Our laboratory studies how groups of small robots move in formation indoors.
We want a mecanum-wheel mobile robot that carries the computers and sensors we already own.

1. Ten robots a year, at no more than €2,500 each without the devices in item 5.
2. It drives ahead and sideways at 0.5 m/s, even near the end of a charge, and turns on the spot. The floors are clean, dry vinyl or sealed concrete.
3. Cable covers 10 mm high cross our floors. All four wheels must keep carrying, and roll freely, with any one wheel on a cover. The belly must clear it.
4. It is stored in bays 270 mm wide, 420 mm long and 260 mm high. One person lifts it: 5.5 kg at most, ready to run.
5. Our devices:
   - computer, 110 × 110 × 70 mm, 870 g, 9 to 20 V, up to 60 W, with a 6 A barrel plug, air outlet on top, and a groove 3.5 mm high and 2.5 mm deep round it, 12 mm above the underside of its feet;
   - stereo camera, 175 × 30 × 43 mm, with two M3 threads 36 mm apart underneath;
   - planar lidar, 56 × 56 × 38 mm, with four M2.5 threads on a 28 mm square underneath. It needs a clear view all round.
6. It also carries a flat instrument of 0.5 kg on top.
7. It runs 1.5 hours at a mean draw of 45 W. The supply is 11.1 V with an XT60 outlet, to suit our chargers. Students change the battery without tools.
8. A hand switch stops the wheels and leaves the computer running. The computer commands the drives over USB.
9. When the robot runs into a flat wall, the camera must not touch first.
10. The maker is a small mechatronics firm with printing, welding, turning, milling and sheet metal work. Its suppliers cover castings, extrusions, mouldings, gears, electronics and surface treatment.

## Design

**1. What the floor asks of each wheel**

I allow 4.7 kg for the robot and add the 0.5 kg instrument. That is 5.2 kg or 51 N, about 12.8 N a wheel. On a floor with friction 0.8, a roller can push 10.2 N along its axis. At 45°, 7.2 N of that lies in the rolling direction, which takes 7.2 N × 40 mm = 0.29 N m at the wheel. Any drive above this can use all the grip there is.

**2. Four wheels on the floor, always**

A mecanum robot steers by the balance of four wheel forces, so an unloaded wheel turns it off course. A rigid chassis with one wheel on a 10 mm cover lifts another wheel. Four sprung arms would cure that, but need four sets of pivots and springs.

I hang the whole front axle on one lengthwise pivot, 57 mm above the floor, with no spring. It swings 6° each way, until the gearboxes meet rubber buffers. Over the 198 mm track that is 198 × sin 6° = 21 mm between the wheels, twice what a cover needs.

The axle is a folded cradle of 2 mm aluminium. A flat floor 44 mm wide would let each wheel lean by about 1° (12.8 N at 99 mm on a section of 29 mm⁴). Two beads 3 mm high should hold this to 0.4°, still to be tested.

Only the front lug locates the axle lengthwise, with 0.4 mm of play. The rear lug floats 1.8 mm each way, so errors in the bends cannot jam the swing.

**3. A round wheel made of nine rollers**

The wheel is 80 mm in diameter. Each roller is 39 mm long and lies at 45°, so its tread, without the rounded ends, spans about 40° of the wheel. Nine rollers stand 40° apart, so each takes over as the last one lets go. Eight would stand 45° apart and leave gaps.

The tread is crowned to a radius of 72.25 mm, which follows the wheel's circle. Two folded side plates carry the rollers. Greased brass bushes run on steel sleeves, and an M2.5 screw clamps the sleeves between the plates.

**4. Wheelbase and the lie of the rollers**

Seen from above, the four sets of rollers form a diamond. This drives ahead and sideways like the crossed pattern, but its turning lever is only half of wheelbase less track. I therefore make the wheelbase 300 mm: (300 − 198) / 2 = 51 mm. With equal wheelbase and track the robot could not turn.

The grip gives 4 × 10.2 N × 36 mm = 1.5 N m for turning, 36 mm being the distance from the roller's line of push to the centre. I estimate roller drag at 0.7 N m. The margin is modest and shrinks on dust. Every wheel fits every coupling, so changing wheels left for right gives the crossed pattern with a lever of 249 mm. That is the remedy if turning proves weak; the firmware's signs for turning and for going sideways change with it.

**5. Drives inside the track**

Brushless drives with separate reducers would be smoother, but the price aim points to brushed 12 V gearmotors with encoders. They give 0.64 N m rated against the 0.29 N m that the floor can take. They turn at 205 rpm, or 154 rpm on a pack down to 9 V. That is 154 × 0.251 m / 60 = 0.64 m/s before drag.

The shaft stands 7 mm off the gearbox's centre, and I turn it to the low side. The gearbox then clears the chassis floor by 4.5 mm; the other way up it would cut through it.

The wheel's middle overhangs the output bush by 18 mm, a moment of 12.8 N × 18 mm = 0.23 N m. A side push at the floor can add 7.2 N × 40 mm = 0.29 N m. The overhang saves an outer bearing, at the cost of bush life that must be tested. The hub screws pass the motor flange with 0.8 mm to spare.

**6. Stacking the devices**

A welded box needs a fixture and hides the battery. I use flat decks on posts:

- The battery lies low on the chassis floor.
- The computer, camera and control board stand on the middle deck.
- The lidar stands on the top deck, above everything else.

The 80 mm upper posts leave 10 mm over the computer for its fan. Six slots in the top deck, beside the lidar, let some of the air out upwards. The camera sits 10 mm behind the deck's nose and the front tyres.

The instrument lies on the top deck, ahead of the lidar. On a plain deck only friction would hold it, so a 25 mm hook-and-loop strap goes over it and through two slots 128 mm apart. Under the deck the strap passes behind the front posts and ahead of the computer's fan outlet.

**7. Power, and a stop that spares the computer**

Nine lithium cells give 11.1 V × 7.8 Ah = 87 Wh. With a fifth held back, that is 69 Wh / 45 W = 1.5 h.

At 9 V the computer could draw 60 / 9 = 6.7 A, too much for its 6 A plug. A converter holds 12 V, so it draws 5 A.

Motors and computer have separate 10 A fuses. The red rocker breaks only the motor supply: 4 × 2.1 A = 8.4 A on a 20 A switch.

**8. Leads across a rocking axle**

The front motor leads rise 21 mm from the pivot's centre plane, so 6° of swing moves them only about 2 mm. They pass through grommets in the bracket, are tied under the middle deck, and rise to the board through two more grommets.

**Making, at ten robots a year**

- Decks, floor, pivot bracket and switch panel: 5052 aluminium, laser-cut; all but the flat top deck are folded. The sheet is 2 mm, the top deck 3 mm. No press tools are needed. Bends have a 2 mm inside radius.
- Cradle: the same sheet, punched on a turret, which also forms the beads.
- Wheel side plates: 1.5 mm sheet, laser-cut, with nine tabs bent to 45°.
- Posts, hub drums and roller cores: turned 6061. Couplings and roller bushes: turned brass. Sleeves: turned stainless steel. Pivot bushes: phosphor bronze.
- Tyres: natural rubber moulded on the primed core. A raised band on the core keys the rubber against thrust. At 360 rollers a year one mould is worth having.
- Battery case, lid and computer clamps: nylon powder printing, as a mould would not pay.
- Control board: four layers, with four motor bridges and a USB link.
- Bought: gearmotors, battery pack, converter, switches, fuses, connectors, grommets, straps and screws.

**Assembly and service**

1. Screw the posts to the middle deck, then fit camera, computer, board and switch panel.
2. Screw the pivot bracket to the short posts and hang the front axle, with its motors, on it.
3. Fit rear motors and converter to the chassis floor, and the floor to the long posts.
4. Fit the top deck with its lidar, tie the leads, and thread the instrument's strap through its slots.
5. Fit the couplings, then the wheels. One M4 screw holds each wheel.
6. To change the battery, unplug it, undo the strap, lift it off two short pegs and slide it out sideways. The tyres leave a gap of 220 mm for its 113 mm length over the fuse cap.

**Check against the brief**

1. Price: not costed. Brushed gearmotors, folded sheet and printed nylon serve it. Parts and labour for ten robots must be priced against the €2,500 before release.
2. Speed: to be tested. The motors give 0.64 m/s at 9 V before drag, which leaves 0.14 m/s for the losses. Turning on the spot: to be tested. It will slip on a dusty or wet floor.
3. Cable covers: four-wheel contact met, as 10 mm tilts the axle 2.9° of its 6°. Belly met, 20 mm. Free rolling missed: roller nuts and tabs lie only 0.8 mm inside the tread and graze the floor at 2 to 3° of lean, a step of 7 to 10 mm. Before release the wheel must grow until nuts and tabs clear the floor at 2.9° + 0.4° = 3.3°; as neighbouring rollers stand only 1.3 mm apart, this takes a larger circle of thicker rollers, and more of them to leave no gaps. Its diameter has to be worked out, within the 0.3 kg (instrument on board) and 40 mm of length still in hand, and tried under load over a 10 mm cover. The model still shows the 80 mm wheels.
4. Size: met, 241 × 380 × 231 mm in a bay of 270 × 420 × 260 mm. Mass: 4.7 kg by estimate, which meets 5.5 kg without the instrument. With it, 5.2 kg leaves only 0.3 kg, too little for an estimate: not shown until all parts and leads have been weighed.
5. Devices: mounting met, all on their own threads or groove. The lidar's view is clear. The computer's cooling at 60 W, with the top deck 10 mm above its outlet, is to be tested.
6. Instrument: met for weight, and for fixing up to 128 mm wide, the distance between the strap's slots. Instrument and strap together must stay under 25 mm high to leave the scan free. The strap is 3 mm thick where it closes on itself, which leaves 22 mm for the instrument. The deck ahead of the lidar is 83 mm long. The brief gives no size for the instrument, so its fit stays open until the laboratory has told us.
7. Running time: to be tested; 1.5 h leaves no margin. If it falls short, the pack needs cells of more than 2.6 Ah. Supply, outlet and battery change: met, with 11.1 V, an XT60, and a plug and strap undone by hand.
8. Stop and USB: met. The stop is a plain hand switch at the rear, not a safety-rated one.
9. Flat wall: met, by 10 mm. A pole or a table edge can still reach the camera. The model has no guard against that; whether one is wanted is a question for the laboratory.

design.py (build123d, millimetres) builds the pieces and their assembly, and ends with product, the parts list, where each made piece names the folder of its shop programs. Part 1 of 2:

FILE: design.py
"""Mecanum research robot: three decks, four geared wheels, and a front axle that rocks on a central pivot."""
import math
from functools import cache

from build123d import *


# ---- Layout: the camera end (-y) is the front. Decks, axles and sensors share one centre plane.
TRACK = 198
WHEELBASE, REAR_Y = 300, 130  # well over the track, which gives the rollers their lever for turning
FRONT_Y = REAR_Y - WHEELBASE
BAY_X = -5  # the battery, the floor's nose and the two posts on it stand to the left of the centre plane
WHEEL_D = 80
AXLE_Z = WHEEL_D / 2
PIVOT_Z = 57
SWING = 6  # degrees each way
CRADLE_Z, FLOOR_Z, BRACKET_Z, DECK_Z, TOP_Z = 20, 22, 76, 108, 190  # undersides of the plates

# ---- Sheet and screw holes
SHEET, BEND_R = 2, 2
BEND = SHEET + BEND_R
FLOOR_TOP, DECK_TOP = FLOOR_Z + SHEET, DECK_Z + SHEET
RELIEF = 2
M25_HOLE, M3_HOLE, M4_HOLE = 2.7, 3.4, 4.5
M25_SINK, M3_SINK = 5.6, 6.6  # ISO 14581 heads lie flush or just under
SMALL_HOLE = 2.5
INSERT_D, INSERT_L, INSERT_HOLE_L = 4, 5, 7.5  # M3 heat-set insert
CLINCH_HOLE = 4.2  # M3 self-clinching nut
LEAD_IN = 0.3
GROMMET_HOLE, GROMMET_BORE, GROMMET_D, GROMMET_LIP = 20, 15, 25, 2

# ---- Gearmotor, JGB37-520 face and shaft
GEARBOX_D, GEARBOX_L, SHAFT_OFFSET = 37, 24, 7
CAN_D, CAN_L, END_CAP_L = 33, 19, 4
ENCODER_D, ENCODER_GAP, ENCODER_T = 32, 3, 1.6
BOSS_D, BOSS_L = 12, 6
SHAFT_D, SHAFT_L, SHAFT_FLAT, FLAT_L = 6, 21, 2.5, 12
MOTOR_PCD, MOTOR_THREAD_L = 31, 4
MOTOR_SCREWS = [(MOTOR_PCD / 2 * math.cos(math.radians(a)), SHAFT_OFFSET + MOTOR_PCD / 2 * math.sin(math.radians(a))) for a in (30, 150, 210, 330)]
ENCODER_MOUTH = SHAFT_OFFSET + 15  # of its JST XH socket, above the shaft
ENCODER_BACK = GEARBOX_L + CAN_L + END_CAP_L + ENCODER_GAP + ENCODER_T + 2.4

# ---- Cradle
FLANGE_X = 75  # inner face of the motor flanges
FLANGE_HALF = 22
FLANGE_H, FLANGE_KNEE, FLANGE_TOP_HALF = 42, 32, 15
LUG_BASE, LUG_R = 40, 7.5
EAR_Z, EAR_W, EAR_REACH, EAR_R = 10, 8, 7, 2.5
LUG_ROOT_R = 2
RIB, RIB_H, RIB_Y = (128, 8), 3, 10.5  # two beads under the motors hold the wheels' camber to 0.4 degrees

# ---- Pivot bracket and pivot
BRACKET_W, BRACKET_FOLD, BRACKET_CORNER = 112, 70, 10
BRACKET_HALF = 24
ARM_Z, ARM_H, ARM_HOLE_X = 69, 8, 52
VEE_HALF, VEE_ANGLE = 25, 25
CHEEK_R = 7
CHEEK_HOLE_X, CHEEK_HOLE_Z = 10.5, 65.5
LUG_HOLE = 8
PIVOT_BORE, PIVOT_RIM_D, PIVOT_RIM, PIVOT_PLAY = 6, 10, 1, 0.08
PIVOT_SLEEVE_BORE, SPIGOT_PLAY, SPIGOT_L, PIVOT_COLLAR_D, PIVOT_COLLAR_T = 3.1, 0.05, 1, 9, 1
# The front lug alone locates the axle, between cheek and collar. The rear one floats each way, and takes up what four bends stray;
# when the front wheels run into something, its collar keeps it on the sleeve and takes a share of the knock.
PIVOT_END_PLAY, PIVOT_FLOAT = 0.4, 1.8
LOCATING_SLEEVE_L = PIVOT_RIM + SHEET + PIVOT_END_PLAY
PIVOT_SLEEVE_L = PIVOT_RIM + SHEET + 2 * PIVOT_FLOAT
LUG_Y = BRACKET_HALF + (PIVOT_END_PLAY / 2 + PIVOT_FLOAT) / 2 + PIVOT_RIM
BRACKET_Y = FRONT_Y - (PIVOT_FLOAT - PIVOT_END_PLAY / 2) / 2
BUFFER_X, BUFFER_D, BUFFER_H, BUFFER_SEAT = 48, 12, 5, 2.2
LEAD_X = FLANGE_X - ENCODER_BACK

# ---- Posts
POST_D, POST_EDGE, POST_THREAD_L, POST_DRILL_L = 8, 0.3, 8, 10.5
SHORT_POST_L, RED_POST_L = DECK_Z - BRACKET_Z - SHEET, TOP_Z - DECK_TOP
LONG_POST_L = DECK_Z - FLOOR_TOP
INNER_POST_X, OUTER_POST_X, RED_POST_X, SHORT_POST_Y = 50, 65, 70, 12
SHORT_POSTS = [(s * INNER_POST_X, BRACKET_Y + e * SHORT_POST_Y) for e in (-1, 1) for s in (-1, 1)]
LONG_POSTS = [(middle + s * x, y) for middle, x, y in ((BAY_X, INNER_POST_X, FRONT_Y + 48), (0, OUTER_POST_X, REAR_Y - 28)) for s in (-1, 1)]
RED_POSTS = [(s * x, y) for x, y in ((INNER_POST_X, -84), (RED_POST_X, 116)) for s in (-1, 1)]

# ---- Chassis floor
FLOOR_NOSE_W = 112
FLOOR_FRONT, FLOOR_SHOULDER, FLOOR_REAR, FLOOR_CORNER = FRONT_Y + 38, FRONT_Y + 68, REAR_Y + 28, 5
REAR_FLANGE_H, REAR_FLANGE_R = 41, 16
FLOOR_SLOT, FLOOR_SLOT_X, FLOOR_SLOT_Y = (50, 14), 56, (-68, -6, 56)
FLOOR_WINDOW, FLOOR_WINDOW_R, FLOOR_WINDOW_Y = (60, 40), 8, -85

# ---- Decks
DECK_W, TOP_SHEET = 150, 3
NOSE_HALF, NOSE_R = 54.5, 8
NOSE_BOW, NOSE_L = 7, 42
DECK_FRONT, DECK_REAR, TOP_FRONT, TOP_REAR, TOP_CORNER = FRONT_Y - WHEEL_D / 2, 150, -120, 124, 6
SKIRT_H, SKIRT_R = 20, 5
SKIRT_SLOT, SKIRT_SLOT_Z, SKIRT_HOLE_X, SKIRT_HOLE_D = (100, 7), 96.5, 55, 3
DECK_GROMMET = (59, 84)
VENT, VENT_X, VENT_Y = (70, 5), (38, 48, 58), -9  # over the computer
INSTRUMENT_W, INSTRUMENT_STRAP_Y = 128, -65  # the strap passes between the front posts and the computer's fan outlet

# ---- Wheel
ROLLERS, ROLLER_ANGLE, FIRST_ROLLER = 9, 45, 20
ROLLER_D, TYRE_L, TYRE_EDGE, TAB_W = 15.5, 39, 2, 7
ROLLER_SCREW_D, ROLLER_SCREW_L = 2.5, 50
ROLLER_R = (WHEEL_D - ROLLER_D) / 2
CROWN_R = 2 * ROLLER_R + ROLLER_D / 2  # keeps the tread on the wheel's circle, where a flatter crown would run out of round
CORE_D, CORE_BORE, CORE_L = 8, 6, TYRE_L
CORE_BAND_D, CORE_BAND_L = 9.5, 12  # keys the tyre against the thrust along the roller
BUSH_RIM_D, BUSH_RIM = 8, 0.5
BUSH_BORE, BUSH_L, BUSH_PRESS = 4.5, 5, 0.03  # greased at assembly
END_PLAY, RUNNING_PLAY, COLLAR_D, COLLAR_T = 0.3, 0.06, 6.5, 0.5
SLEEVE_BORE, SLEEVE_L = ROLLER_SCREW_D + 0.1, CORE_L / 2 + BUSH_RIM + END_PLAY / 2  # up to its collar; two meet in a roller's middle
HUB_D, HUB_W, HUB_PCD, HUB_SCREWS = 44, 35, 36, 6
HUB_PILOT_D, HUB_RECESS_D, HUB_WEB, HUB_LIGHTENING_D, HUB_EDGE = 27, 24, 10, 6, 0.4
HUB_THREAD_L, HUB_DRILL_L = 8.5, 11.5
KEY_W, KEY_PLAY = 5, 0.2  # a notch in each pilot clocks the side plates to each other
PLATE_T, PLATE_BEND_R, PLATE_PILOT_PLAY = 1.5, 1.5, 0.3
WHEEL_HALF = HUB_W / 2 + PLATE_T
TAB_OUT = SLEEVE_L + COLLAR_T + PLATE_T  # from a roller's middle to the outside of its tab
TAB_SET = (PLATE_BEND_R + PLATE_T) * math.tan(math.radians(ROLLER_ANGLE / 2))
TAB_ROOT = TAB_OUT * math.sqrt(2) - WHEEL_HALF - TAB_SET  # where a tab's bend starts
TAB_REACH = WHEEL_HALF * math.sqrt(2) - TAB_OUT - TAB_SET  # from the bend's end to the hole
HEX_AF, HEX_PLAY = 10, 0.1
COUPLING_D, COUPLING_START, SET_SCREWS = 15, 7, (11, 16)  # from the motor's face
COUPLING_SHOULDER = TRACK / 2 - HUB_WEB / 2 - FLANGE_X
COUPLING_END = COUPLING_SHOULDER + HUB_WEB - 0.5
WHEEL_WASHER_D, WHEEL_WASHER_T = 16, 3

# ---- Battery
BATTERY_W, BATTERY_R = 71, 10
BATTERY_L, BATTERY_Y, BATTERY_WALL, LID_JOINT = 100, -6, 3, 36
BATTERY_Z = FLOOR_TOP + BATTERY_W / 2
PRINT_PLAY = 0.25
PACK_W, PACK_L, PACK_R, PACK_PLAY = 57, 70, 9.5, 0.5  # nine 18650 cells and their protection in one sleeve
PACK_FRONT = BATTERY_WALL - BATTERY_L / 2
PACK_REAR = PACK_FRONT + PACK_L
POCKET_W = PACK_W - 2 * PACK_R
LID_SCREWS = [(s * 29, e * 29) for s in (-1, 1) for e in (-1, 1)]
LID_SEAT, LID_END, TONGUE_T, TONGUE_L = 3, 8, 2, 4
PAD_D, PAD_T, PAD_PITCH = 6, 2, 40  # foam, 3 thick when free
PEG_D, PEG_L, PEG_PLAY, PEG_PITCH = 6, 1.8, 0.5, 56
STRAP_W, STRAP_T, STRAP_SLOT = 25, 1.5, (4, 28)
OUTLET_Y, BLADE_FUSE_Y = -14, 5
FITTING_W, FITTING_T, FITTING_PITCH = 34, 3, 25  # flange of the XT60E socket, and of the fuse holder beside it
FITTING_SCREWS = [(s * FITTING_PITCH / 2, y) for y in (OUTLET_Y, BLADE_FUSE_Y) for s in (-1, 1)]
XT60, XT60_L, XT60_NOSE, XT60_WALL, XT60_PITCH, XT60_CUP = (15.8, 8.3), 16, 7, 1, 7.2, 3.5
XT30, XT30_L, XT30_NOSE, XT30_WALL, XT30_PITCH = (10.2, 5.2), 9, 5, 0.6, 5
BLADE_FUSE, BLADE_FUSE_CAP = (16, 8), 10

# ---- Converter
CONVERTER, CONVERTER_Y, CONVERTER_HOLE_X, CONVERTER_FOOT, CONVERTER_LEAD_X = (46, 40, 22), 68, 28, 2, 8

# ---- Computer and its clamps
COMPUTER_W, COMPUTER_H = 110, 70
COMPUTER_Y, COMPUTER_FOOT, COMPUTER_R = -9, 2, 2
GROOVE_Z, GROOVE_H, GROOVE_DEPTH = 12, 3.5, 2.5
PORT_Z, USB_PORTS_X, JACK_X = 50, (-20, 0, 20), 42
CLAMP_LEG, CLAMP_T, CLAMP_LIP, CLAMP_LIP_T = 16, 9, 2, 3
CLAMP_SCREWS = [(CLAMP_T / 2, CLAMP_T / 2 - CLAMP_LEG), (CLAMP_T / 2 - CLAMP_LEG, CLAMP_T / 2)]

# ---- Camera and lidar
CAMERA_W, CAMERA_H, CAMERA_END, BEZEL, CAMERA_EDGE = 175.25, 30.25, 12, 2.5, 1.1
CAMERA_L, CAMERA_SCREW_X, CAMERA_FACE = 43, 18, 2
LENS_BASE, LENS_D = 120, 19
CAMERA_FRONT = DECK_FRONT + 10  # the deck's nose and the tyres meet a wall first
CAMERA_Y = CAMERA_FRONT + CAMERA_L / 2
LIDAR_W, LIDAR_H, LIDAR_R = 56, 38, 10
LIDAR_Y, LIDAR_HOLES, LIDAR_PORT_Z = -9, 28, 12

# ---- Control board and plugs
BOARD, BOARD_T, BOARD_R, BOARD_HOLES, BOARD_Y, STANDOFF_L = (85, 56), 1.6, 3, (58, 49), 84, 10
BOARD_Z = DECK_TOP + STANDOFF_L
MOTOR_SOCKETS = [(s * 37.5, e * 10) for e in (-1, 1) for s in (-1, 1)]
SUPPLY_SOCKET, LOOM_SOCKET, USB_SOCKET = (-16.5, 22), (20, 21.5), (0, 28)
XH_SOCKET, XH_PLUG = (17.4, 5.75, 7), (15.8, 4.1, 8.5)  # JST XH, six ways
VH_SOCKET, VH_PLUG, VH_PITCH, VH_ROW = (7.9, 8.5, 9), (6.3, 6.5, 13), 3.96, -0.55  # JST VH, two ways
SOCKET_FLOOR = 1.5
XH_DEPTH = XH_SOCKET[2] - SOCKET_FLOOR
USB_A, USB_A_GRIP = (12, 4.5, 12), (16, 8, 28)  # USB type A: shell and grip
USB_C, USB_C_GRIP = (8.25, 2.4, 6.6), (12, 6.4, 22)  # USB type C
USB_SOCKET_SIZE, ANGLED_GRIP_L, ANGLED_GRIP_H = (8.9, 3.2, 7.3), 11, 10
BARREL_D, BARREL_L, BARREL_GRIP_L = 5.5, 9.5, 26  # barrel plug 5.5 x 2.5
LEAD_D, TIE_W, TIE_T, TIE_HEAD, TIE_SLOT = 3.5, 2.5, 1, (5, 4.7, 3.6), (3, 3.6)  # cable tie 2.5 x 100
MOTOR_TIES = [(s * LEAD_X, FRONT_Y + y) for y in (24, 90) for s in (-1, 1)]
CAMERA_TIE, LIDAR_TIE = (68, COMPUTER_Y), (0, 90)

# ---- Switch panel
PANEL_W, PANEL_H, PANEL_FOOT, PANEL_R, PANEL_Y, PANEL_ROW = 110, 32, 19, 3, 142, 18.5
PANEL_SCREW_X, PANEL_SCREW_Y = 33, -12
FUSES_X, MAIN_X, STOP_X = (-45, 45), -22, 22  # the motors' fuse, then the computer's
MAIN_HOLE, MAIN_BEZEL, MAIN_LIP, MAIN_DEPTH, MAIN_KEY = 20, 23, 2, 14, 2  # round rocker switch, also for the motor stop
MAIN_BALL, MAIN_TILT, MAIN_TABS_X = 16.6, 10, (-4, 4)
PANEL_HOLE = 12.2
FUSE_DEPTH, FUSE_TABS_X = 24, (-3.5, 3.5)
NARROW_TAB, WIDE_TAB = (0.8, 4.8, 7.5), (0.8, 6.3, 8)  # push-on tabs, DIN 46244
FLAG_L, FLAG_BARREL_Z, FLAG_H = 11, 7, 9  # insulated flag receptacles

UP = (Align.CENTER, Align.CENTER, Align.MIN)
DOWN = (Align.CENTER, Align.CENTER, Align.MAX)
X, Y, Z = Vector(1, 0, 0), Vector(0, 1, 0), Vector(0, 0, 1)


# ======== Sketches

def frame(origin, x, y):
    """The plane at origin with these two axes."""
    return Plane(origin=origin, x_dir=x, z_dir=x.cross(y))


def bend_section(angle=90, radius=BEND_R, sheet=SHEET):
    """A bend that starts along +x with its outside on the origin, and curls toward +y."""
    with BuildSketch() as section:
        with BuildLine():
            outer = CenterArc((0, radius + sheet), radius + sheet, -90, angle)
            inner = CenterArc((0, radius + sheet), radius, -90, angle)
            Line(outer @ 0, inner @ 0)
            Line(outer @ 1, inner @ 1)
        make_face()
    return section.sketch


def taper(width, reach, radius):
    """A tongue that stands on the bend and narrows to a round end about (0, reach)."""
    rise = reach - BEND
    lean = math.atan2(width / 2, rise) - math.asin(radius / math.hypot(width / 2, rise))
    x, y = radius * math.cos(lean), reach + radius * math.sin(lean)
    with BuildSketch() as tongue:
        with BuildLine():
            Polyline((-x, y), (-width / 2, BEND), (width / 2, BEND), (x, y))
            ThreePointArc((x, y), (0, reach + radius), (-x, y))
        make_face()
    return tongue.sketch


def cradle_floor():
    with BuildSketch() as floor:
        Rectangle(2 * (FLANGE_X - BEND_R), 2 * FLANGE_HALF)
        Rectangle(LUG_BASE, 2 * (LUG_Y - BEND_R))
        fillet([v for v in floor.vertices() if abs(v.X) < LUG_BASE and abs(v.Y) < FLANGE_HALF + 0.1], LUG_ROOT_R)
    return floor.sketch


def cradle_ribs():
    """The foot of each bead; its walls rise at 45 degrees."""
    with BuildSketch() as ribs:
        with GridLocations(0, 2 * RIB_Y, 1, 2):
            SlotOverall(RIB[0] + 2 * RIB_H, RIB[1] + 2 * RIB_H)
    return ribs.sketch


def cradle_flange():
    half = [(FLANGE_HALF, BEND), (FLANGE_HALF, FLANGE_KNEE), (FLANGE_TOP_HALF, FLANGE_H)]
    with BuildSketch() as flange:
        Polygon(*half, *[(-x, y) for x, y in reversed(half)], align=None)
        with Locations((-FLANGE_HALF, EAR_Z + (EAR_W + RELIEF) / 2)):
            SlotOverall(2 * RELIEF, RELIEF, mode=Mode.SUBTRACT)
        with Locations((0, AXLE_Z - CRADLE_Z)):
            Circle(BOSS_D / 2 + 0.2, mode=Mode.SUBTRACT)
    return flange.sketch


def cradle_lug():
    return taper(LUG_BASE, PIVOT_Z - CRADLE_Z, LUG_R)


def cradle_ear():
    return taper(EAR_W, EAR_REACH, EAR_R)


def bracket_top():
    with BuildSketch() as top:
        RectangleRounded(BRACKET_W, 2 * (BRACKET_HALF - BEND), BRACKET_CORNER)
        with GridLocations(BRACKET_FOLD + RELIEF, 2 * (BRACKET_HALF - BEND), 2, 2):
            SlotOverall(2 * RELIEF, RELIEF, rotation=90, mode=Mode.SUBTRACT)
        with GridLocations(2 * INNER_POST_X, 2 * SHORT_POST_Y, 2, 2):
            Circle(M3_HOLE / 2, mode=Mode.SUBTRACT)
        with GridLocations(2 * BUFFER_X, 0, 2, 1):
            Circle(M3_HOLE / 2, mode=Mode.SUBTRACT)
        with GridLocations(2 * LEAD_X, 0, 2, 1):
            Circle(GROMMET_HOLE / 2, mode=Mode.SUBTRACT)
    return top.sketch


def bracket_cheek():
    """Measured down from the bracket's top face."""
    arm, pivot, holes = (BRACKET_Z + SHEET - z for z in (ARM_Z, PIVOT_Z, CHEEK_HOLE_Z))
    edge = arm + ARM_H / 2
    with BuildSketch() as cheek:
        with Locations((0, (BEND + arm) / 2)):
            Rectangle(BRACKET_FOLD, arm - BEND)
        with Locations((0, arm)):
            SlotOverall(BRACKET_W, ARM_H)
        Polygon((-VEE_HALF, edge), (VEE_HALF, edge), (0, edge + VEE_HALF * math.tan(math.radians(VEE_ANGLE))), align=None)
        with Locations((0, pivot)):
            Circle(CHEEK_R)
        with Locations(*[(s * x, y) for x, y in ((ARM_HOLE_X, arm), (CHEEK_HOLE_X, holes)) for s in (-1, 1)]):
            Circle(SMALL_HOLE / 2, mode=Mode.SUBTRACT)
    return cheek.sketch


def chassis_plate():
    nose = [(BAY_X + s * FLOOR_NOSE_W / 2, FLOOR_FRONT) for s in (-1, 1)]
    side = [(FLANGE_X - BEND_R, FLOOR_SHOULDER), (FLANGE_X - BEND_R, FLOOR_REAR)]
    with BuildSketch() as plate:
        Polygon(*nose, *side, *[(-x, y) for x, y in reversed(side)], align=None)
        fillet(plate.vertices(), FLOOR_CORNER)
        with Locations(*LONG_POSTS, *[(s * CONVERTER_HOLE_X, CONVERTER_Y) for s in (-1, 1)]):
            Circle(M3_HOLE / 2, mode=Mode.SUBTRACT)
        with Locations((BAY_X, BATTERY_Y)):  # for the battery's pegs and strap
            with GridLocations(0, PEG_PITCH, 1, 2):
                Circle((PEG_D + PEG_PLAY) / 2, mode=Mode.SUBTRACT)
            with GridLocations(BATTERY_W - 2 * STRAP_T + STRAP_SLOT[0], 0, 2, 1):
                RectangleRounded(*STRAP_SLOT, 1, mode=Mode.SUBTRACT)
        with Locations(*[(s * FLOOR_SLOT_X, y) for y in FLOOR_SLOT_Y for s in (-1, 1)]):
            SlotOverall(*FLOOR_SLOT, rotation=90, mode=Mode.SUBTRACT)
        with Locations((BAY_X, FLOOR_WINDOW_Y)):
            RectangleRounded(*FLOOR_WINDOW, FLOOR_WINDOW_R, mode=Mode.SUBTRACT)
    return plate.sketch


def chassis_flange():
    with BuildSketch() as flange:
        with Locations((0, (BEND + REAR_FLANGE_H) / 2)):
            Rectangle(2 * FLANGE_HALF, REAR_FLANGE_H - BEND)
        fillet(flange.vertices().group_by(Axis.Y)[-1], REAR_FLANGE_R)
        with Locations((0, AXLE_Z - FLOOR_Z)):
            Circle(BOSS_D / 2 + 0.2, mode=Mode.SUBTRACT)
    return flange.sketch


def deck_outline(front, rear):
    """Both decks have a bowed nose and bevelled shoulders."""
    half = [(NOSE_HALF, front + NOSE_BOW), (DECK_W / 2, front + NOSE_L), (DECK_W / 2, rear)]
    with BuildSketch() as deck:
        with BuildLine():
            Polyline(*half, *[(-x, y) for x, y in reversed(half)])
            ThreePointArc((-NOSE_HALF, front + NOSE_BOW), (0, front), half[0])
        make_face()
        fillet(deck.vertices().group_by(Axis.Y)[0], NOSE_R)
    return deck.sketch


def board_holes():
    return [(s * BOARD_HOLES[0] / 2, e * BOARD_HOLES[1] / 2) for e in (-1, 1) for s in (-1, 1)]


def supply_pins():
    return [(SUPPLY_SOCKET[0] + s * XT30_PITCH / 2, SUPPLY_SOCKET[1]) for s in (-1, 1)]


def loom_pins():
    return [(LOOM_SOCKET[0] + k * VH_PITCH, LOOM_SOCKET[1] + VH_ROW) for k in (0.5, -0.5)]


def clamp_places():
    return [Pos(0, COMPUTER_Y, DECK_TOP) * Rot(0, 0, a) * Pos(COMPUTER_W / 2 + PRINT_PLAY, COMPUTER_W / 2 + PRINT_PLAY, 0) for a in range(0, 360, 90)]


def tie_slots():
    with BuildSketch() as slots:
        with GridLocations(LEAD_D + TIE_SLOT[0], 0, 2, 1):
            RectangleRounded(*TIE_SLOT, 0.5)
    return slots.sketch


def middle_plate():
    clamps = [(place * Pos(*at)).position for place in clamp_places() for at in CLAMP_SCREWS]
    with BuildSketch() as plate:
        add(deck_outline(DECK_FRONT, DECK_REAR - BEND))
        with Locations(*RED_POSTS, *[(p.X, p.Y) for p in clamps], *[(s * x, y) for x, y in ((CAMERA_SCREW_X, CAMERA_Y), (PANEL_SCREW_X, PANEL_Y + PANEL_SCREW_Y)) for s in (-1, 1)]):
            Circle(M3_HOLE / 2, mode=Mode.SUBTRACT)
        with Locations(*[(x, BOARD_Y + y) for x, y in board_holes()]):
            Circle(M25_HOLE / 2 + 0.1, mode=Mode.SUBTRACT)
        with Locations(*[(s * DECK_GROMMET[0], DECK_GROMMET[1]) for s in (-1, 1)]):
            Circle(GROMMET_HOLE / 2, mode=Mode.SUBTRACT)
        with Locations(*MOTOR_TIES, CAMERA_TIE):
            add(tie_slots(), mode=Mode.SUBTRACT)
    return plate.sketch


def middle_skirt():
    """Measured down from the deck's top face."""
    with BuildSketch() as skirt:
        with Locations((0, (BEND + SKIRT_H) / 2)):
            Rectangle(DECK_W, SKIRT_H - BEND)
        fillet(skirt.vertices().group_by(Axis.Y)[-1], SKIRT_R)
        with Locations((0, DECK_TOP - SKIRT_SLOT_Z)):
            SlotOverall(*SKIRT_SLOT, mode=Mode.SUBTRACT)
            with GridLocations(2 * SKIRT_HOLE_X, 0, 2, 1):
                Circle(SKIRT_HOLE_D / 2, mode=Mode.SUBTRACT)
    return skirt.sketch


def top_plate():
    with BuildSketch() as plate:
        add(deck_outline(TOP_FRONT, TOP_REAR))
        fillet(plate.vertices().group_by(Axis.Y)[-1], TOP_CORNER)
        with Locations(*[(s * x, VENT_Y) for x in VENT_X for s in (-1, 1)]):
            SlotOverall(*VENT, rotation=90, mode=Mode.SUBTRACT)
        with Locations((0, INSTRUMENT_STRAP_Y)):
            with GridLocations(INSTRUMENT_W + STRAP_SLOT[0], 0, 2, 1):
                RectangleRounded(*STRAP_SLOT, 1, mode=Mode.SUBTRACT)
        with Locations(LIDAR_TIE):
            add(tie_slots(), mode=Mode.SUBTRACT)
    return plate.sketch


def lidar_holes():
    return [(s * LIDAR_HOLES / 2, e * LIDAR_HOLES / 2) for e in (-1, 1) for s in (-1, 1)]


def panel_foot():
    with BuildSketch() as foot:
        with Locations((0, -(BEND + PANEL_FOOT) / 2)):
            Rectangle(PANEL_W, PANEL_FOOT - BEND)
        fillet(foot.vertices().group_by(Axis.Y)[0], PANEL_R)
    return foot.sketch


def panel_face():
    with BuildSketch() as face:
        with Locations((0, (BEND + PANEL_H) / 2)):
            Rectangle(PANEL_W, PANEL_H - BEND)
        fillet(face.vertices().group_by(Axis.Y)[-1], PANEL_R)
        with Locations(*[(x, PANEL_ROW) for x in FUSES_X]):
            Circle(PANEL_HOLE / 2, mode=Mode.SUBTRACT)
        with Locations((MAIN_X, PANEL_ROW), (STOP_X, PANEL_ROW)):
            Circle(MAIN_HOLE / 2, mode=Mode.SUBTRACT)
            Rectangle(MAIN_KEY + 0.2, MAIN_HOLE / 2 + 0.9, align=(Align.CENTER, Align.MIN), mode=Mode.SUBTRACT)
    return face.sketch


def roller_angles():
    return [FIRST_ROLLER + k * 360 / ROLLERS for k in range(ROLLERS)]


def plate_star(hand):
    """A side plate without its tabs: nine teeth, each with a relief beside the root of its tab."""
    outer, inner = ROLLER_R + TAB_W / 2, ROLLER_R - TAB_W / 2
    back, pitch = inner - PLATE_T, math.radians(360 / ROLLERS)
    crest = (outer - back * math.cos(pitch)) / math.sin(pitch)  # where the next tooth's back meets its crest
    tooth = [(outer, TAB_ROOT), (inner, TAB_ROOT), (inner, TAB_ROOT - PLATE_T), (back, TAB_ROOT - PLATE_T), (back, crest)]
    corners = [Vector(u, v).rotate(Axis.Z, a) for a in roller_angles() for u, v in tooth]
    with BuildSketch() as star:
        Polygon(*[(p.X, -hand * p.Y) for p in corners[::-hand]], align=None)
        fillet([v for v in star.vertices() if Vector(v).length < math.hypot(inner, TAB_ROOT) - 0.1], 0.6)
        Circle((HUB_PILOT_D + PLATE_PILOT_PLAY) / 2, mode=Mode.SUBTRACT)
        with Locations((HUB_PILOT_D / 2, 0)):
            RectangleRounded(HUB_PILOT_D - HUB_RECESS_D, KEY_W - KEY_PLAY, 0.5)  # the tongue that enters the pilot's notch
        with PolarLocations(HUB_PCD / 2, HUB_SCREWS):
            Circle(M4_HOLE / 2, mode=Mode.SUBTRACT)
    return star.sketch


def plate_tab():
    """From the end of the bend, along +x."""
    with BuildSketch() as tab:
        Rectangle(TAB_REACH, TAB_W, align=(Align.MIN, Align.CENTER))
        with Locations((TAB_REACH, 0)):
            Circle(TAB_W / 2)
    return tab.sketch


def coupling_hexagon():
    with BuildSketch() as drive:
        RegularPolygon((HEX_AF - HEX_PLAY) / 2, 6, major_radius=False)
        fillet(drive.vertices(), 1)
    return drive.sketch


def battery_section(inset):
    with BuildSketch() as section:
        RectangleRounded(BATTERY_W - 2 * inset, BATTERY_W - 2 * inset, BATTERY_R - inset)
    return section.sketch


def pack_outline(play=0):
    with BuildSketch() as outline:
        RectangleRounded(PACK_W + 2 * play, PACK_W + 2 * play, PACK_R + play)
    return outline.sketch


def strap_inside():
    """Over the battery, down through the floor's slots and back under the floor."""
    with BuildSketch() as inside:
        add(battery_section(STRAP_T))
        Rectangle(BATTERY_W - 2 * STRAP_T, BATTERY_W / 2 + SHEET, align=(Align.CENTER, Align.MIN))
    return inside.sketch


def camera_outline(inset):
    half, end, high = CAMERA_W / 2 - CAMERA_END, CAMERA_END - inset, CAMERA_H / 2 - inset
    with BuildSketch() as outline:
        Rectangle(2 * half, 2 * high)
        with GridLocations(2 * half, 0, 2, 1):
            Ellipse(high, end, rotation=90)
    return outline.sketch


def xt_outline(size, inset=0):
    """An XT30 or XT60. Its minus end, at +x, is bevelled, so that it goes in one way only."""
    with BuildSketch() as outline:
        Rectangle(size[0] - 2 * inset, size[1] - 2 * inset)
        chamfer(outline.vertices().group_by(Axis.X)[-1], size[1] / 4)
    return outline.sketch


def fitting_flange(height):
    with BuildSketch() as flange:
        RectangleRounded(FITTING_W, height, 4)
        with GridLocations(FITTING_PITCH, 0, 2, 1):
            Circle(M3_HOLE / 2, mode=Mode.SUBTRACT)
    return flange.sketch


def keyed_outline(width, thickness):
    """A wire plug with a rib on one side."""
    with BuildSketch() as outline:
        Rectangle(width, thickness)
        with Locations((0, thickness / 2)):
            Rectangle(width / 4, 0.8)
    return outline.sketch


def usb_c_outline():
    with BuildSketch() as outline:
        SlotOverall(*USB_C[:2])
    return outline.sketch


# ======== Frame

def motor_screw_places(origin, side):
    """On the outside of a motor flange."""
    return [frame(Vector(origin) + X * side * (FLANGE_X + SHEET), Y * side, Z).location * Pos(*at) for at in MOTOR_SCREWS]


def make_cradle():
    pivot = PIVOT_Z - CRADLE_Z
    with BuildPart() as cradle:
        extrude(cradle_floor(), SHEET)
        extrude(Plane.XY.offset(SHEET) * cradle_ribs(), RIB_H, taper=45)
        extrude(cradle_ribs(), RIB_H, taper=45, mode=Mode.SUBTRACT)
        for s in (-1, 1):
            outside = s * (FLANGE_X + SHEET)
            extrude(frame((s * (FLANGE_X - BEND_R), 0, 0), X * s, Z) * bend_section(), FLANGE_HALF, both=True)
            extrude(frame((outside, 0, 0), Y, Z) * cradle_flange(), SHEET, dir=X * -s)
            extrude(frame((outside, -FLANGE_HALF, EAR_Z), -Y, X * -s) * bend_section(), EAR_W / 2, both=True)
            extrude(frame((outside, -FLANGE_HALF - BEND, EAR_Z), Z, X * -s) * cradle_ear(), SHEET, dir=Y)
            extrude(frame((0, s * (LUG_Y - BEND_R), 0), Y * s, Z) * bend_section(), LUG_BASE / 2, both=True)
            extrude(frame((0, s * LUG_Y, 0), X, Z) * cradle_lug(), SHEET, dir=Y * s)
            with Locations(*motor_screw_places((0, 0, AXLE_Z - CRADLE_Z), s)):
                CounterSinkHole(M3_HOLE / 2, M3_SINK / 2, SHEET, 90)
            with Locations(frame((outside - s * EAR_REACH, -FLANGE_HALF - BEND, EAR_Z), X, Z)):
                Hole(SMALL_HOLE / 2, SHEET)
        with Locations(frame((0, 0, pivot), X, Z)):
            Hole(LUG_HOLE / 2)  # bush seats, reamed in line
    return cradle.part


def make_pivot_bracket():
    with BuildPart() as bracket:
        extrude(bracket_top(), SHEET)
        for e in (-1, 1):
            extrude(frame((0, e * (BRACKET_HALF - BEND), SHEET), Y * e, -Z) * bend_section(), BRACKET_FOLD / 2, both=True)
            extrude(frame((0, e * BRACKET_HALF, SHEET), X, -Z) * bracket_cheek(), SHEET, dir=Y * -e)
        with Locations(frame((0, 0, PIVOT_Z - BRACKET_Z), X, Z)):
            Hole(CLINCH_HOLE / 2)  # for the sleeves' spigots and the clinch nuts, drilled in line
    return bracket.part


def make_chassis_floor():
    with BuildPart() as floor:
        extrude(chassis_plate(), SHEET)
        for s in (-1, 1):
            extrude(frame((s * (FLANGE_X - BEND_R), REAR_Y, 0), X * s, Z) * bend_section(), FLANGE_HALF, both=True)
            extrude(frame((s * FLANGE_X, REAR_Y, 0), Y, Z) * chassis_flange(), SHEET, dir=X * s)
            with Locations(*motor_screw_places((0, REAR_Y, AXLE_Z - FLOOR_Z), s)):
                CounterSinkHole(M3_HOLE / 2, M3_SINK / 2, SHEET, 90)
    return floor.part


def make_middle_deck():
    with BuildPart() as deck:
        extrude(middle_plate(), SHEET, dir=Z)
        extrude(frame((0, DECK_REAR - BEND, SHEET), Y, -Z) * bend_section(), DECK_W / 2, both=True)
        extrude(frame((0, DECK_REAR, SHEET), X, -Z) * middle_skirt(), SHEET, dir=-Y)
        with Locations(*[(x, y, SHEET) for x, y in SHORT_POSTS + LONG_POSTS]):
            CounterSinkHole(M3_HOLE / 2, M3_SINK / 2, SHEET, 90)
    return deck.part


def make_top_deck():
    with BuildPart() as deck:
        extrude(top_plate(), TOP_SHEET, dir=Z)
        with Locations(*[(x, y, TOP_SHEET) for x, y in RED_POSTS]):
            CounterSinkHole(M3_HOLE / 2, M3_SINK / 2, TOP_SHEET, 90)
        with Locations(*[Pos(x, LIDAR_Y + y) * Rot(180, 0, 0) for x, y in lidar_holes()]):
            CounterSinkHole(M25_HOLE / 2, M25_SINK / 2, TOP_SHEET, 90)
    return deck.part


def make_switch_panel():
    with BuildPart() as panel:
        extrude(panel_foot(), SHEET)
        extrude(frame((0, -BEND, 0), Y, Z) * bend_section(), PANEL_W / 2, both=True)
        extrude(frame((0, 0, 0), X, Z) * panel_face(), SHEET, dir=-Y)
        with Locations(*[(s * PANEL_SCREW_X, PANEL_SCREW_Y, SHEET) for s in (-1, 1)]):
            Hole(CLINCH_HOLE / 2)
    return panel.part


def post(length):
    with BuildPart() as part:
        Cylinder(POST_D / 2, length, align=UP)
        chamfer(part.edges().filter_by(GeomType.CIRCLE), POST_EDGE)
        with Locations(Pos(0, 0, length), Rot(180, 0, 0)):
            Cylinder(3 / 2, POST_THREAD_L, align=DOWN, mode=Mode.SUBTRACT)  # M3
            Cylinder(2.5 / 2, POST_DRILL_L, align=DOWN, mode=Mode.SUBTRACT)
    return part.part


def make_long_post():
    return post(LONG_POST_L)


def make_short_post():
    return post(SHORT_POST_L)


def make_red_post():
    return post(RED_POST_L)


def flanged_bush(seat, length, rim_d, rim, bore, mouth):
    """The flange stands on z = 0, and the part that is pressed in points down. The sleeve enters at z = mouth."""
    with BuildPart() as bush:
        Cylinder((seat + BUSH_PRESS) / 2, length, align=DOWN)
        chamfer(bush.edges().group_by(Axis.Z)[0], LEAD_IN)
        Cylinder(rim_d / 2, rim, align=UP)
        Hole(bore / 2)
        chamfer(bush.edges().filter_by_position(Axis.Z, mouth - 0.01, mouth + 0.01).sort_by(SortBy.RADIUS)[0], LEAD_IN)
    return bush.part


def make_pivot_bush():
    return flanged_bush(LUG_HOLE, SHEET, PIVOT_RIM_D, PIVOT_RIM, PIVOT_BORE, -SHEET)


def pivot_sleeve(length):
    """It stands on the cheek, at z = 0, and its spigot enters the cheek's hole."""
    with BuildPart() as sleeve:
        Cylinder((PIVOT_BORE - PIVOT_PLAY) / 2, length, align=UP)
        chamfer(sleeve.edges().group_by(Axis.Z)[0], LEAD_IN)
        Cylinder((CLINCH_HOLE - SPIGOT_PLAY) / 2, SPIGOT_L, align=DOWN)
        chamfer(sleeve.edges().group_by(Axis.Z)[0], LEAD_IN)
        with Locations((0, 0, length)):
            Cylinder(PIVOT_COLLAR_D / 2, PIVOT_COLLAR_T, align=UP)
        Hole(PIVOT_SLEEVE_BORE / 2)
    return sleeve.part


def make_pivot_sleeve():
    return pivot_sleeve(PIVOT_SLEEVE_L)


def make_locating_sleeve():
    return pivot_sleeve(LOCATING_SLEEVE_L)


def make_wheel_washer():
    with BuildPart() as disc:
        Cylinder(WHEEL_WASHER_D / 2, WHEEL_WASHER_T, align=UP)
        Hole(M4_HOLE / 2)
    return disc.part


def make_computer_clamp():
    """Stands round a corner of the computer; its lip enters the groove above the computer's base."""
    with BuildPart() as clamp:
        with BuildSketch() as block:
            with Locations((-CLAMP_LEG, -CLAMP_LEG)):
                Rectangle(CLAMP_LEG + CLAMP_T, CLAMP_LEG + CLAMP_T, align=Align.MIN)
            fillet(block.vertices().sort_by_distance((CLAMP_T, CLAMP_T))[0], CLAMP_T)
        extrude(amount=GROOVE_Z + CLAMP_LIP_T)
        chamfer(clamp.edges().group_by(Axis.Z)[-1], 0.6)
        Box(2 * CLAMP_LEG, 2 * CLAMP_LEG, GROOVE_Z, align=(Align.MAX, Align.MAX, Align.MIN), mode=Mode.SUBTRACT)
        with Locations((-CLAMP_LIP, -CLAMP_LIP)):
            Box(CLAMP_LEG, CLAMP_LEG, 2 * GROOVE_Z, align=(Align.MAX, Align.MAX, Align.MIN), mode=Mode.SUBTRACT)
        with Locations(*CLAMP_SCREWS):
            Cylinder(INSERT_D / 2, INSERT_HOLE_L, align=UP, mode=Mode.SUBTRACT)
    return clamp.part


def make_control_board():
    with BuildPart() as board:
        with BuildSketch():
            RectangleRounded(*BOARD, BOARD_R)
            with Locations(*board_holes()):
                Circle(M25_HOLE / 2, mode=Mode.SUBTRACT)
            with Locations(*supply_pins()):
                Circle(1.8 / 2, mode=Mode.SUBTRACT)
            with Locations(*loom_pins()):
                Circle(1.7 / 2, mode=Mode.SUBTRACT)
        extrude(amount=BOARD_T)
    return board.part


# ======== Wheel

def tab_planes(hand):
    """The outside of each tab, from the end of its bend."""
    lean = math.radians(ROLLER_ANGLE)
    along = Vector(0, -hand * math.cos(lean), math.sin(lean))
    start = Vector(ROLLER_R, -hand * (TAB_ROOT + TAB_SET), 0) + along * TAB_SET
    return [Plane(Rot(0, 0, a) * frame(start, along, X * hand).location) for a in roller_angles()]


def side_plate(hand):
    with BuildPart() as plate:
        extrude(plate_star(hand), PLATE_T, dir=Z)
        for a, tab in zip(roller_angles(), tab_planes(hand)):
            root = Plane(Rot(0, 0, a) * frame((ROLLER_R, -hand * TAB_ROOT, 0), Y * -hand, Z).location)
            extrude(root * bend_section(ROLLER_ANGLE, PLATE_BEND_R, PLATE_T), TAB_W / 2, both=True)
            extrude(tab * plate_tab(), PLATE_T, dir=tab.z_dir)
        with Locations(*[tab.location * Pos(TAB_REACH, 0) for tab in tab_planes(hand)]):
            Cylinder(M25_HOLE / 2, PLATE_T, align=UP, mode=Mode.SUBTRACT)
    return plate.part


def make_right_hand_plate():
    return side_plate(1)


def make_left_hand_plate():
    return side_plate(-1)


def make_hub_drum():
    with BuildPart() as hub:
        Cylinder(HUB_D / 2, HUB_W)
        Cylinder(HUB_PILOT_D / 2, 2 * WHEEL_HALF)
        with Locations(Pos(0, 0, 0), Rot(180, 0, 0)), Locations((0, 0, HUB_WEB / 2)):
            Cylinder(HUB_RECESS_D / 2, HUB_W, align=UP, mode=Mode.SUBTRACT)
        chamfer([e for e in hub.edges().filter_by(GeomType.CIRCLE) if e.radius > HUB_D / 2 - 1 or abs(e.center().Z) > HUB_W / 2 + 1], HUB_EDGE)
        with BuildSketch():
            RegularPolygon(HEX_AF / 2, 6, major_radius=False)
            with PolarLocations(HUB_PCD / 2, HUB_SCREWS, 180 / HUB_SCREWS):
                Circle(HUB_LIGHTENING_D / 2)
        extrude(amount=HUB_W / 2, both=True, mode=Mode.SUBTRACT)
        with Locations(Pos(0, 0, 0), Rot(180, 0, 0)), Locations((0, 0, HUB_W / 2)):
            Box(HUB_PILOT_D, KEY_W, PLATE_T, align=(Align.MIN, Align.CENTER, Align.MIN), mode=Mode.SUBTRACT)
            with PolarLocations(HUB_PCD / 2, HUB_SCREWS):
                Cylinder(4 / 2, HUB_THREAD_L, align=DOWN, mode=Mode.SUBTRACT)  # M4
                Cylinder(3.3 / 2, HUB_DRILL_L, align=DOWN, mode=Mode.SUBTRACT)
    return hub.part


def make_coupling():
    """Its origin is on the motor's face. The floor of its bore stops on the shaft's end, which keeps it off the motor's boss."""
    with BuildPart() as coupling:
        with Locations((0, 0, COUPLING_START)):
            Cylinder(COUPLING_D / 2, COUPLING_SHOULDER - COUPLING_START, align=UP)
        chamfer(coupling.edges().group_by(Axis.Z)[0], 0.5)
        extrude(Plane.XY.offset(COUPLING_SHOULDER) * coupling_hexagon(), COUPLING_END - COUPLING_SHOULDER)
        chamfer(coupling.edges().group_by(Axis.Z)[-1], HUB_EDGE)
        Cylinder(SHAFT_D / 2, SHAFT_L, align=UP, mode=Mode.SUBTRACT)
        chamfer(coupling.edges().group_by(Axis.Z)[0].sort_by(SortBy.RADIUS)[0], LEAD_IN)
        Hole(4 / 2)  # M4 for the wheel screw
        with Locations(*[frame((0, 0, z), X, -Z) for z in SET_SCREWS]):
            Cylinder(3 / 2, COUPLING_D, align=UP, mode=Mode.SUBTRACT)  # M3, on the shaft's flat
    return coupling.part


def make_roller_tyre():
    rim = ROLLER_D / 2 - CROWN_R + math.sqrt(CROWN_R**2 - (TYRE_L / 2) ** 2)
    with BuildPart() as tyre:
        with BuildSketch(Plane.XZ) as section:
            with BuildLine():
                tread = ThreePointArc((rim, -TYRE_L / 2), (ROLLER_D / 2, 0), (rim, TYRE_L / 2))
                Polyline(tread @ 1, (0, TYRE_L / 2), (0, -TYRE_L / 2), tread @ 0)
            make_face()
            fillet(section.vertices().group_by(Axis.X)[-1], TYRE_EDGE)
        revolve(axis=Axis.Z)
        Hole(CORE_D / 2)
        Cylinder(CORE_BAND_D / 2, CORE_BAND_L, mode=Mode.SUBTRACT)
    return tyre.part


def make_roller_core():
    with BuildPart() as core:
        Cylinder(CORE_D / 2, CORE_L)
        Cylinder(CORE_BAND_D / 2, CORE_BAND_L)
        Hole(CORE_BORE / 2)
    return core.part


def make_roller_bush():
    return flanged_bush(CORE_BORE, BUSH_L, BUSH_RIM_D, BUSH_RIM, BUSH_BORE, BUSH_RIM)


def make_roller_sleeve():
    """Its tip lies in the roller's middle, at z = 0. The collar takes the bush's thrust, and its chamfer leads it between the tabs."""
    with BuildPart() as sleeve:
        Cylinder((BUSH_BORE - RUNNING_PLAY) / 2, SLEEVE_L, align=UP)
        with Locations((0, 0, SLEEVE_L)):
            Cylinder(COLLAR_D / 2, COLLAR_T, align=UP)
        Hole(SLEEVE_BORE / 2)
        ends = sleeve.edges().group_by(Axis.Z)
        chamfer(ends[0] + ends[-1], LEAD_IN)
    return sleeve.part


# ======== Battery: its pieces lie along z, which points to the rear in the robot; y is down

def make_battery_case():
    """The pack lies in four corner blocks, which also take the lid's inserts."""
    with BuildPart() as case:
        extrude(Plane.XY.offset(LID_JOINT) * battery_section(0), -(LID_JOINT + BATTERY_L / 2))
        fillet(case.edges().group_by(Axis.Z)[0], BATTERY_R - 0.01)
        with BuildSketch():  # the strap's groove
            add(battery_section(-1))
            add(strap_inside(), mode=Mode.SUBTRACT)
        extrude(amount=STRAP_W / 2 + 0.5, both=True, mode=Mode.SUBTRACT)
        with Locations(frame((0, BATTERY_W / 2, 0), X, -Z)), GridLocations(0, PEG_PITCH, 1, 2):
            Cylinder(PEG_D / 2, PEG_L, align=UP)
        chamfer(case.edges().group_by(Axis.Y)[-1], 0.5)
        extrude(Plane.XY.offset(PACK_FRONT) * pack_outline(PACK_PLAY), BATTERY_L, mode=Mode.SUBTRACT)
        with BuildSketch(Plane.XY.offset(BATTERY_R - BATTERY_L / 2)):
            for angle in (0, 90):
                RectangleRounded(BATTERY_W - 2 * BATTERY_WALL, POCKET_W, 1, rotation=angle)
        extrude(amount=BATTERY_L, mode=Mode.SUBTRACT)
        with Locations(*[(x, y, LID_JOINT) for x, y in LID_SCREWS]):
            Cylinder(INSERT_D / 2, INSERT_HOLE_L - 0.5, align=DOWN, mode=Mode.SUBTRACT)
    return case.part

def make_battery_lid():
    end = BATTERY_L / 2
    with BuildPart() as lid:
        extrude(Plane.XY.offset(LID_JOINT) * battery_section(0), end - LID_JOINT)
        fillet(lid.edges().group_by(Axis.Z)[-1], BATTERY_R - 0.01)
        with Locations((0, 0, LID_JOINT)), PolarLocations(BATTERY_W / 2 - BATTERY_WALL - PRINT_PLAY - TONGUE_T / 2, 4):
            Box(TONGUE_T, POCKET_W - 2, TONGUE_L, align=DOWN)  # tongues that locate it in the case
        chamfer(lid.edges().group_by(Axis.Z)[0], 0.5)
        extrude(Plane.XY.offset(LID_JOINT) * pack_outline(PACK_PLAY), end - LID_END - LID_JOINT, mode=Mode.SUBTRACT)
        with Locations((0, 0, PACK_REAR + PAD_T)), GridLocations(PAD_PITCH, PAD_PITCH, 2, 2):
            Cylinder(PAD_D / 2 + 1, end - LID_END - PACK_REAR - PAD_T, align=UP)  # pillars that press the pads on the pack
        with Locations(*[(x, y, end) for x, y in LID_SCREWS]):
            CounterBoreHole(M3_HOLE / 2, 3.1, end - LID_JOINT - LID_SEAT, end - LID_JOINT)
        with BuildSketch(Plane.XY.offset(end)):
            with Locations((0, OUTLET_Y)):
                add(xt_outline(XT60, -PRINT_PLAY))
            with Locations((0, BLADE_FUSE_Y)):
                Rectangle(BLADE_FUSE[0] + 2 * PRINT_PLAY, BLADE_FUSE[1] + 2 * PRINT_PLAY)
        extrude(amount=-LID_END, mode=Mode.SUBTRACT)
        with Locations(*[(x, y, end) for x, y in FITTING_SCREWS]):
            Cylinder(INSERT_D / 2, INSERT_HOLE_L - 0.5, align=DOWN, mode=Mode.SUBTRACT)
    return lid.part


# ======== Bought units

def make_battery_pack():
    with BuildPart() as pack:
        extrude(pack_outline(), PACK_L)
        fillet(pack.edges().group_by(Axis.Z)[0] + pack.edges().group_by(Axis.Z)[-1], 2)
    return pack.part


def make_pack_pad():
    with BuildPart() as pad:
        Cylinder(PAD_D / 2, PAD_T, align=UP)
    return pad.part


def make_battery_socket():
    """An XT60E female, whose flange stands on z = 0."""
    with BuildPart() as socket:
        extrude(fitting_flange(16), FITTING_T)
        extrude(xt_outline(XT60, XT60_WALL), FITTING_T + XT60_NOSE)
        extrude(xt_outline(XT60), -LID_END)
        with GridLocations(XT60_PITCH, 0, 2, 1):
            Cylinder(4.5 / 2, LID_END + XT60_CUP, align=DOWN)  # solder cups under shrink sleeves
    return socket.part


def make_battery_fuse():
    """A holder for one mini blade fuse, with its cap on; its flange stands on z = 0."""
    with BuildPart() as holder:
        Box(*BLADE_FUSE, FITTING_T + BLADE_FUSE_CAP, align=UP)
        fillet(holder.edges().group_by(Axis.Z)[-1], 1.5)
        extrude(fitting_flange(14), FITTING_T)
        Box(*BLADE_FUSE, LID_END + XT60_CUP, align=DOWN)
    return holder.part


def make_battery_strap():
    with BuildPart() as strap:
        with BuildSketch():
            add(strap_inside())
            offset(amount=STRAP_T)
            add(strap_inside(), mode=Mode.SUBTRACT)
        extrude(amount=STRAP_W / 2, both=True)
    return strap.part


def make_instrument_strap():
    """Through the top deck's slots, and flat on the deck, as it lies without the instrument. The deck's underside is on z = 0."""
    with BuildPart() as strap:
        with BuildSketch(Plane.XZ):
            Rectangle(INSTRUMENT_W, TOP_SHEET, align=(Align.CENTER, Align.MIN))
            offset(amount=STRAP_T)
            Rectangle(INSTRUMENT_W, TOP_SHEET, align=(Align.CENTER, Align.MIN), mode=Mode.SUBTRACT)
        extrude(amount=STRAP_W / 2, both=True)
    return strap.part


def make_gearmotor():
    with BuildPart() as motor:
        with Locations((0, SHAFT_OFFSET)):
            Cylinder(GEARBOX_D / 2, GEARBOX_L, align=DOWN)
            chamfer(motor.edges().filter_by(GeomType.CIRCLE), 0.3)
            Cylinder(CAN_D / 2, GEARBOX_L + CAN_L, align=DOWN)
            with PolarLocations(MOTOR_PCD / 2, 6, 30):
                Cylinder(3 / 2, MOTOR_THREAD_L, align=DOWN, mode=Mode.SUBTRACT)
        Cylinder(BOSS_D / 2, BOSS_L, align=UP)  # holds the output bush
        Cylinder(SHAFT_D / 2 + 0.02, 2 * BOSS_L, mode=Mode.SUBTRACT)
    return motor.part


def make_gearmotor_encoder():
    """The brush cap, the Hall sensor board with its socket, and the magnet disc."""
    cap = -GEARBOX_L - CAN_L
    board = cap - END_CAP_L - ENCODER_GAP
    with BuildPart() as encoder:
        with Locations((0, SHAFT_OFFSET, cap)):
            Cylinder(CAN_D / 2, END_CAP_L, align=DOWN)
            Cylinder(5, END_CAP_L + ENCODER_GAP, align=DOWN)
        with Locations((0, SHAFT_OFFSET, board)):
            Cylinder(ENCODER_D / 2, ENCODER_T, align=DOWN)
            Cylinder(7, ENCODER_T + 5, align=DOWN)
            with PolarLocations(10, 2, 225, 180):
                Box(2, 4, ENCODER_T + 4, align=DOWN)
        mouth = frame((0, ENCODER_MOUTH, -ENCODER_BACK), X, -Z)
        with BuildSketch(mouth):
            Rectangle(*XH_SOCKET[:2])
        extrude(amount=-XH_SOCKET[2])
        extrude(mouth * keyed_outline(*XH_PLUG[:2]), -XH_DEPTH, mode=Mode.SUBTRACT)
    return encoder.part


def make_gearmotor_shaft():
    with BuildPart() as shaft:
        with Locations((0, 0, SHAFT_L)):
            Cylinder(SHAFT_D / 2 - 0.01, SHAFT_L + BOSS_L - 0.1, align=DOWN)
        chamfer(shaft.edges().group_by(Axis.Z)[-1], 0.5)
        with Locations((0, SHAFT_FLAT, SHAFT_L)):
            Box(SHAFT_D, SHAFT_D, FLAT_L, align=(Align.CENTER, Align.MIN, Align.MAX), mode=Mode.SUBTRACT)
    return shaft.part


def make_computer():
    top, back = COMPUTER_H, COMPUTER_W / 2
    with BuildPart() as computer:
        with BuildSketch(Plane.XY.offset(COMPUTER_FOOT)):
            RectangleRounded(COMPUTER_W, COMPUTER_W, COMPUTER_R)
        extrude(amount=top - COMPUTER_FOOT)
        with GridLocations(76, 76, 2, 2):
            Cylinder(6, COMPUTER_FOOT, align=UP)  # rubber feet, which give under the clamps
        with BuildSketch(Plane.XY.offset(GROOVE_Z)):
            Rectangle(COMPUTER_W, COMPUTER_W)
            RectangleRounded(COMPUTER_W - 2 * GROOVE_DEPTH, COMPUTER_W - 2 * GROOVE_DEPTH, COMPUTER_R, mode=Mode.SUBTRACT)
        extrude(amount=GROOVE_H, mode=Mode.SUBTRACT)
        with BuildSketch(*[frame((s * back, 0, 43), Y * s, Z) for s in (-1, 1)]):  # air intakes
            with GridLocations(7, 0, 12, 1):
                SlotOverall(36, 3, rotation=90)
        extrude(amount=-3, mode=Mode.SUBTRACT)
        with BuildSketch(Plane.XY.offset(top)):  # fan outlet
            with PolarLocations(28, 18):
                SlotOverall(24, 3)
        extrude(amount=-3, mode=Mode.SUBTRACT)
        with BuildSketch(frame((0, back, PORT_Z), X, -Z)):  # ports
            with Locations(*[(x, 0) for x in USB_PORTS_X]):
                Rectangle(*USB_A[:2])
            with Locations((JACK_X, 0)):
                Circle(BARREL_D / 2)
            with Locations((-JACK_X, 0)):
                Rectangle(12, 10)  # Ethernet
        extrude(amount=-USB_A[2], mode=Mode.SUBTRACT)
    return computer.part


def make_camera_case():
    """It looks along +z from the middle of its front; y is up."""
    under = frame((0, -CAMERA_H / 2, -CAMERA_L / 2), X, Z)
    with BuildPart() as case:
        extrude(camera_outline(0), -CAMERA_L)
        fillet(case.edges().group_by(Axis.Z)[-1], CAMERA_EDGE)
        fillet(case.edges().group_by(Axis.Z)[0], 4)
        extrude(camera_outline(BEZEL), -CAMERA_FACE - 0.5, mode=Mode.SUBTRACT)
        with BuildSketch():  # shallow scoop under the front edge
            with Locations((0, -CAMERA_H / 2)):
                Trapezoid(114, 1, 5, align=(Align.CENTER, Align.MIN))
        extrude(amount=-10, mode=Mode.SUBTRACT)
        with Locations(under):
            Cylinder(6.35 / 2, 7, align=DOWN, mode=Mode.SUBTRACT)  # 1/4-20 tripod thread
            with GridLocations(2 * CAMERA_SCREW_X, 0, 2, 1):
                Cylinder(3 / 2, 7.5, align=DOWN, mode=Mode.SUBTRACT)
        extrude(frame((0, 0, -CAMERA_L), Y, -X) * usb_c_outline(), USB_C[2], mode=Mode.SUBTRACT)
    return case.part


def make_camera_face():
    with BuildPart() as face:
        extrude(Plane.XY.offset(-0.5) * camera_outline(BEZEL), -CAMERA_FACE)
        with GridLocations(LENS_BASE, 0, 2, 1):
            Hole(LENS_D / 2, CAMERA_L)
    return face.part


def make_camera_lens():
    with BuildPart() as lens:
        with Locations((0, 0, -0.3)):
            Cylinder(LENS_D / 2, CAMERA_FACE + 0.2, align=DOWN)
    return lens.part


def make_lidar():
    """It scans through the upper third of its case, over its plug and lead"""
    with BuildPart() as lidar:
        Box(LIDAR_W, LIDAR_W, LIDAR_H, align=UP)
        fillet(lidar.edges(), LIDAR_R)
        with Locations(*lidar_holes()):
            Cylinder(2.5 / 2, 6, align=UP, mode=Mode.SUBTRACT)
        extrude(frame((0, LIDAR_W / 2, LIDAR_PORT_Z), X, -Z) * usb_c_outline(), -USB_C[2], mode=Mode.SUBTRACT)
    return lidar.part


def make_converter():
    wide, long, high = CONVERTER
    with BuildPart() as converter:
        with BuildSketch():
            RectangleRounded(wide, long, 3)
        extrude(amount=high)
        with Locations((0, 0, high)), GridLocations(0, 5, 1, 7):
            Box(wide, 2.5, 4, align=DOWN, mode=Mode.SUBTRACT)  # cooling ribs
        with GridLocations(2 * CONVERTER_LEAD_X, 0, 2, 1):
            Cylinder(4, high + 2, align=UP)  # lead outlets
        with BuildSketch():
            SlotCenterToCenter(2 * CONVERTER_HOLE_X, 12)
            with GridLocations(2 * CONVERTER_HOLE_X, 0, 2, 1):
                Circle(M3_HOLE / 2, mode=Mode.SUBTRACT)
        extrude(amount=CONVERTER_FOOT)
    return converter.part


def make_main_switch():
    r = MAIN_HOLE / 2 - 0.15
    with BuildPart() as body:
        Cylinder(MAIN_BEZEL / 2, MAIN_LIP, align=UP)
        fillet(body.edges().group_by(Axis.Z)[-1], MAIN_LIP / 2)
        Cylinder(r, MAIN_DEPTH, align=DOWN)
        Box(MAIN_KEY, r + 0.8, 2 * SHEET, align=(Align.CENTER, Align.MIN, Align.MAX))  # its key against turning
        with BuildSketch(Plane.XZ):  # sprung wings, whose slope grips the hole's back edge
            Polygon((r - 1, -SHEET), (r - 1, 1 - MAIN_DEPTH), (r - 0.2, 1 - MAIN_DEPTH), (r + 0.9, -2.9), (r + 0.15, -SHEET), align=None)
            mirror(about=Plane.YZ)
        extrude(amount=2.5, both=True)
        Sphere(MAIN_BALL / 2 + 0.2, mode=Mode.SUBTRACT)  # the seat that the rocker tips in
        with Locations(*[(x, 0, -MAIN_DEPTH) for x in MAIN_TABS_X]):
            Box(*WIDE_TAB, align=DOWN)
    return body.part


def make_main_rocker():
    """A ball cut to a rocker, with its upper end pressed: on."""
    r = MAIN_BALL / 2
    with BuildPart() as rocker:
        with Locations(Rot(-MAIN_TILT, 0, 0)):
            Sphere(r)
            with Locations((0, 0, -r / 2)):
                Box(2 * r, 2 * r, r, align=DOWN, mode=Mode.SUBTRACT)
            for side, align in ((1, Align.MIN), (-1, Align.MAX)):
                with Locations(Pos(0, 0, MAIN_LIP - 0.2) * Rot(side * MAIN_TILT, 0, 0)):
                    Box(3 * r, 3 * r, 2 * r, align=(Align.CENTER, align, Align.MIN), mode=Mode.SUBTRACT)
    return rocker.part


def flag_receptacle(tab, barrel):
    """Its sleeve covers the whole of a tab that points down from z = 0; the wire leaves toward -y."""
    with BuildPart() as flag:
        Box(barrel, tab[1] + 2.6, FLAG_L, align=DOWN)
        fillet(flag.edges().filter_by(Axis.Z), 0.8)
        with Locations(frame((0, 0, -FLAG_BARREL_Z), X, Z)):
            Cylinder(barrel / 2 - 0.1, FLAG_H, align=UP)
        Box(*tab, align=DOWN, mode=Mode.SUBTRACT)
    return flag.part


def make_fuse_holder():
    with BuildPart() as holder:
        Cylinder(5.5, 8, align=UP)  # cap
        chamfer(holder.edges().group_by(Axis.Z)[-1], 0.8)
        with Locations((0, 0, 8)):
            Box(12, 1.2, 1.5, align=DOWN, mode=Mode.SUBTRACT)
        Cylinder(7.5, 2.5, align=UP)
        Cylinder(12 / 2, 10, align=DOWN)  # M12 x 1
        Cylinder(5, FUSE_DEPTH, align=DOWN)
        with Locations(*[(x, 0, -FUSE_DEPTH) for x in FUSE_TABS_X]):
            Box(*NARROW_TAB, align=DOWN)
    return holder.part


def make_panel_nut():
    with BuildPart() as nut:
        with BuildSketch():
            RegularPolygon(14 / 2, 6, major_radius=False)
            Circle(12 / 2, mode=Mode.SUBTRACT)
        extrude(amount=3)
    return nut.part


def wire_socket(size, plug):
    with BuildPart() as socket:
        Box(*size, align=UP)
        extrude(Plane.XY.offset(SOCKET_FLOOR) * keyed_outline(*plug[:2]), size[2], mode=Mode.SUBTRACT)
    return socket.part


def wire_plug(size):
    with BuildPart() as plug:
        extrude(keyed_outline(*size[:2]), size[2])
    return plug.part


def xt_male(size, length, nose, wall):
    """The shroud opens toward +z."""
    with BuildPart() as male:
        extrude(xt_outline(size), length)
        extrude(Plane.XY.offset(length) * xt_outline(size, wall), -nose, mode=Mode.SUBTRACT)
    return male.part


def make_xt30_female():
    """Its nose points down from z = 0."""
    with BuildPart() as female:
        extrude(xt_outline(XT30), XT30_L - 2)
        extrude(xt_outline(XT30, XT30_WALL), -XT30_NOSE)
    return female.part
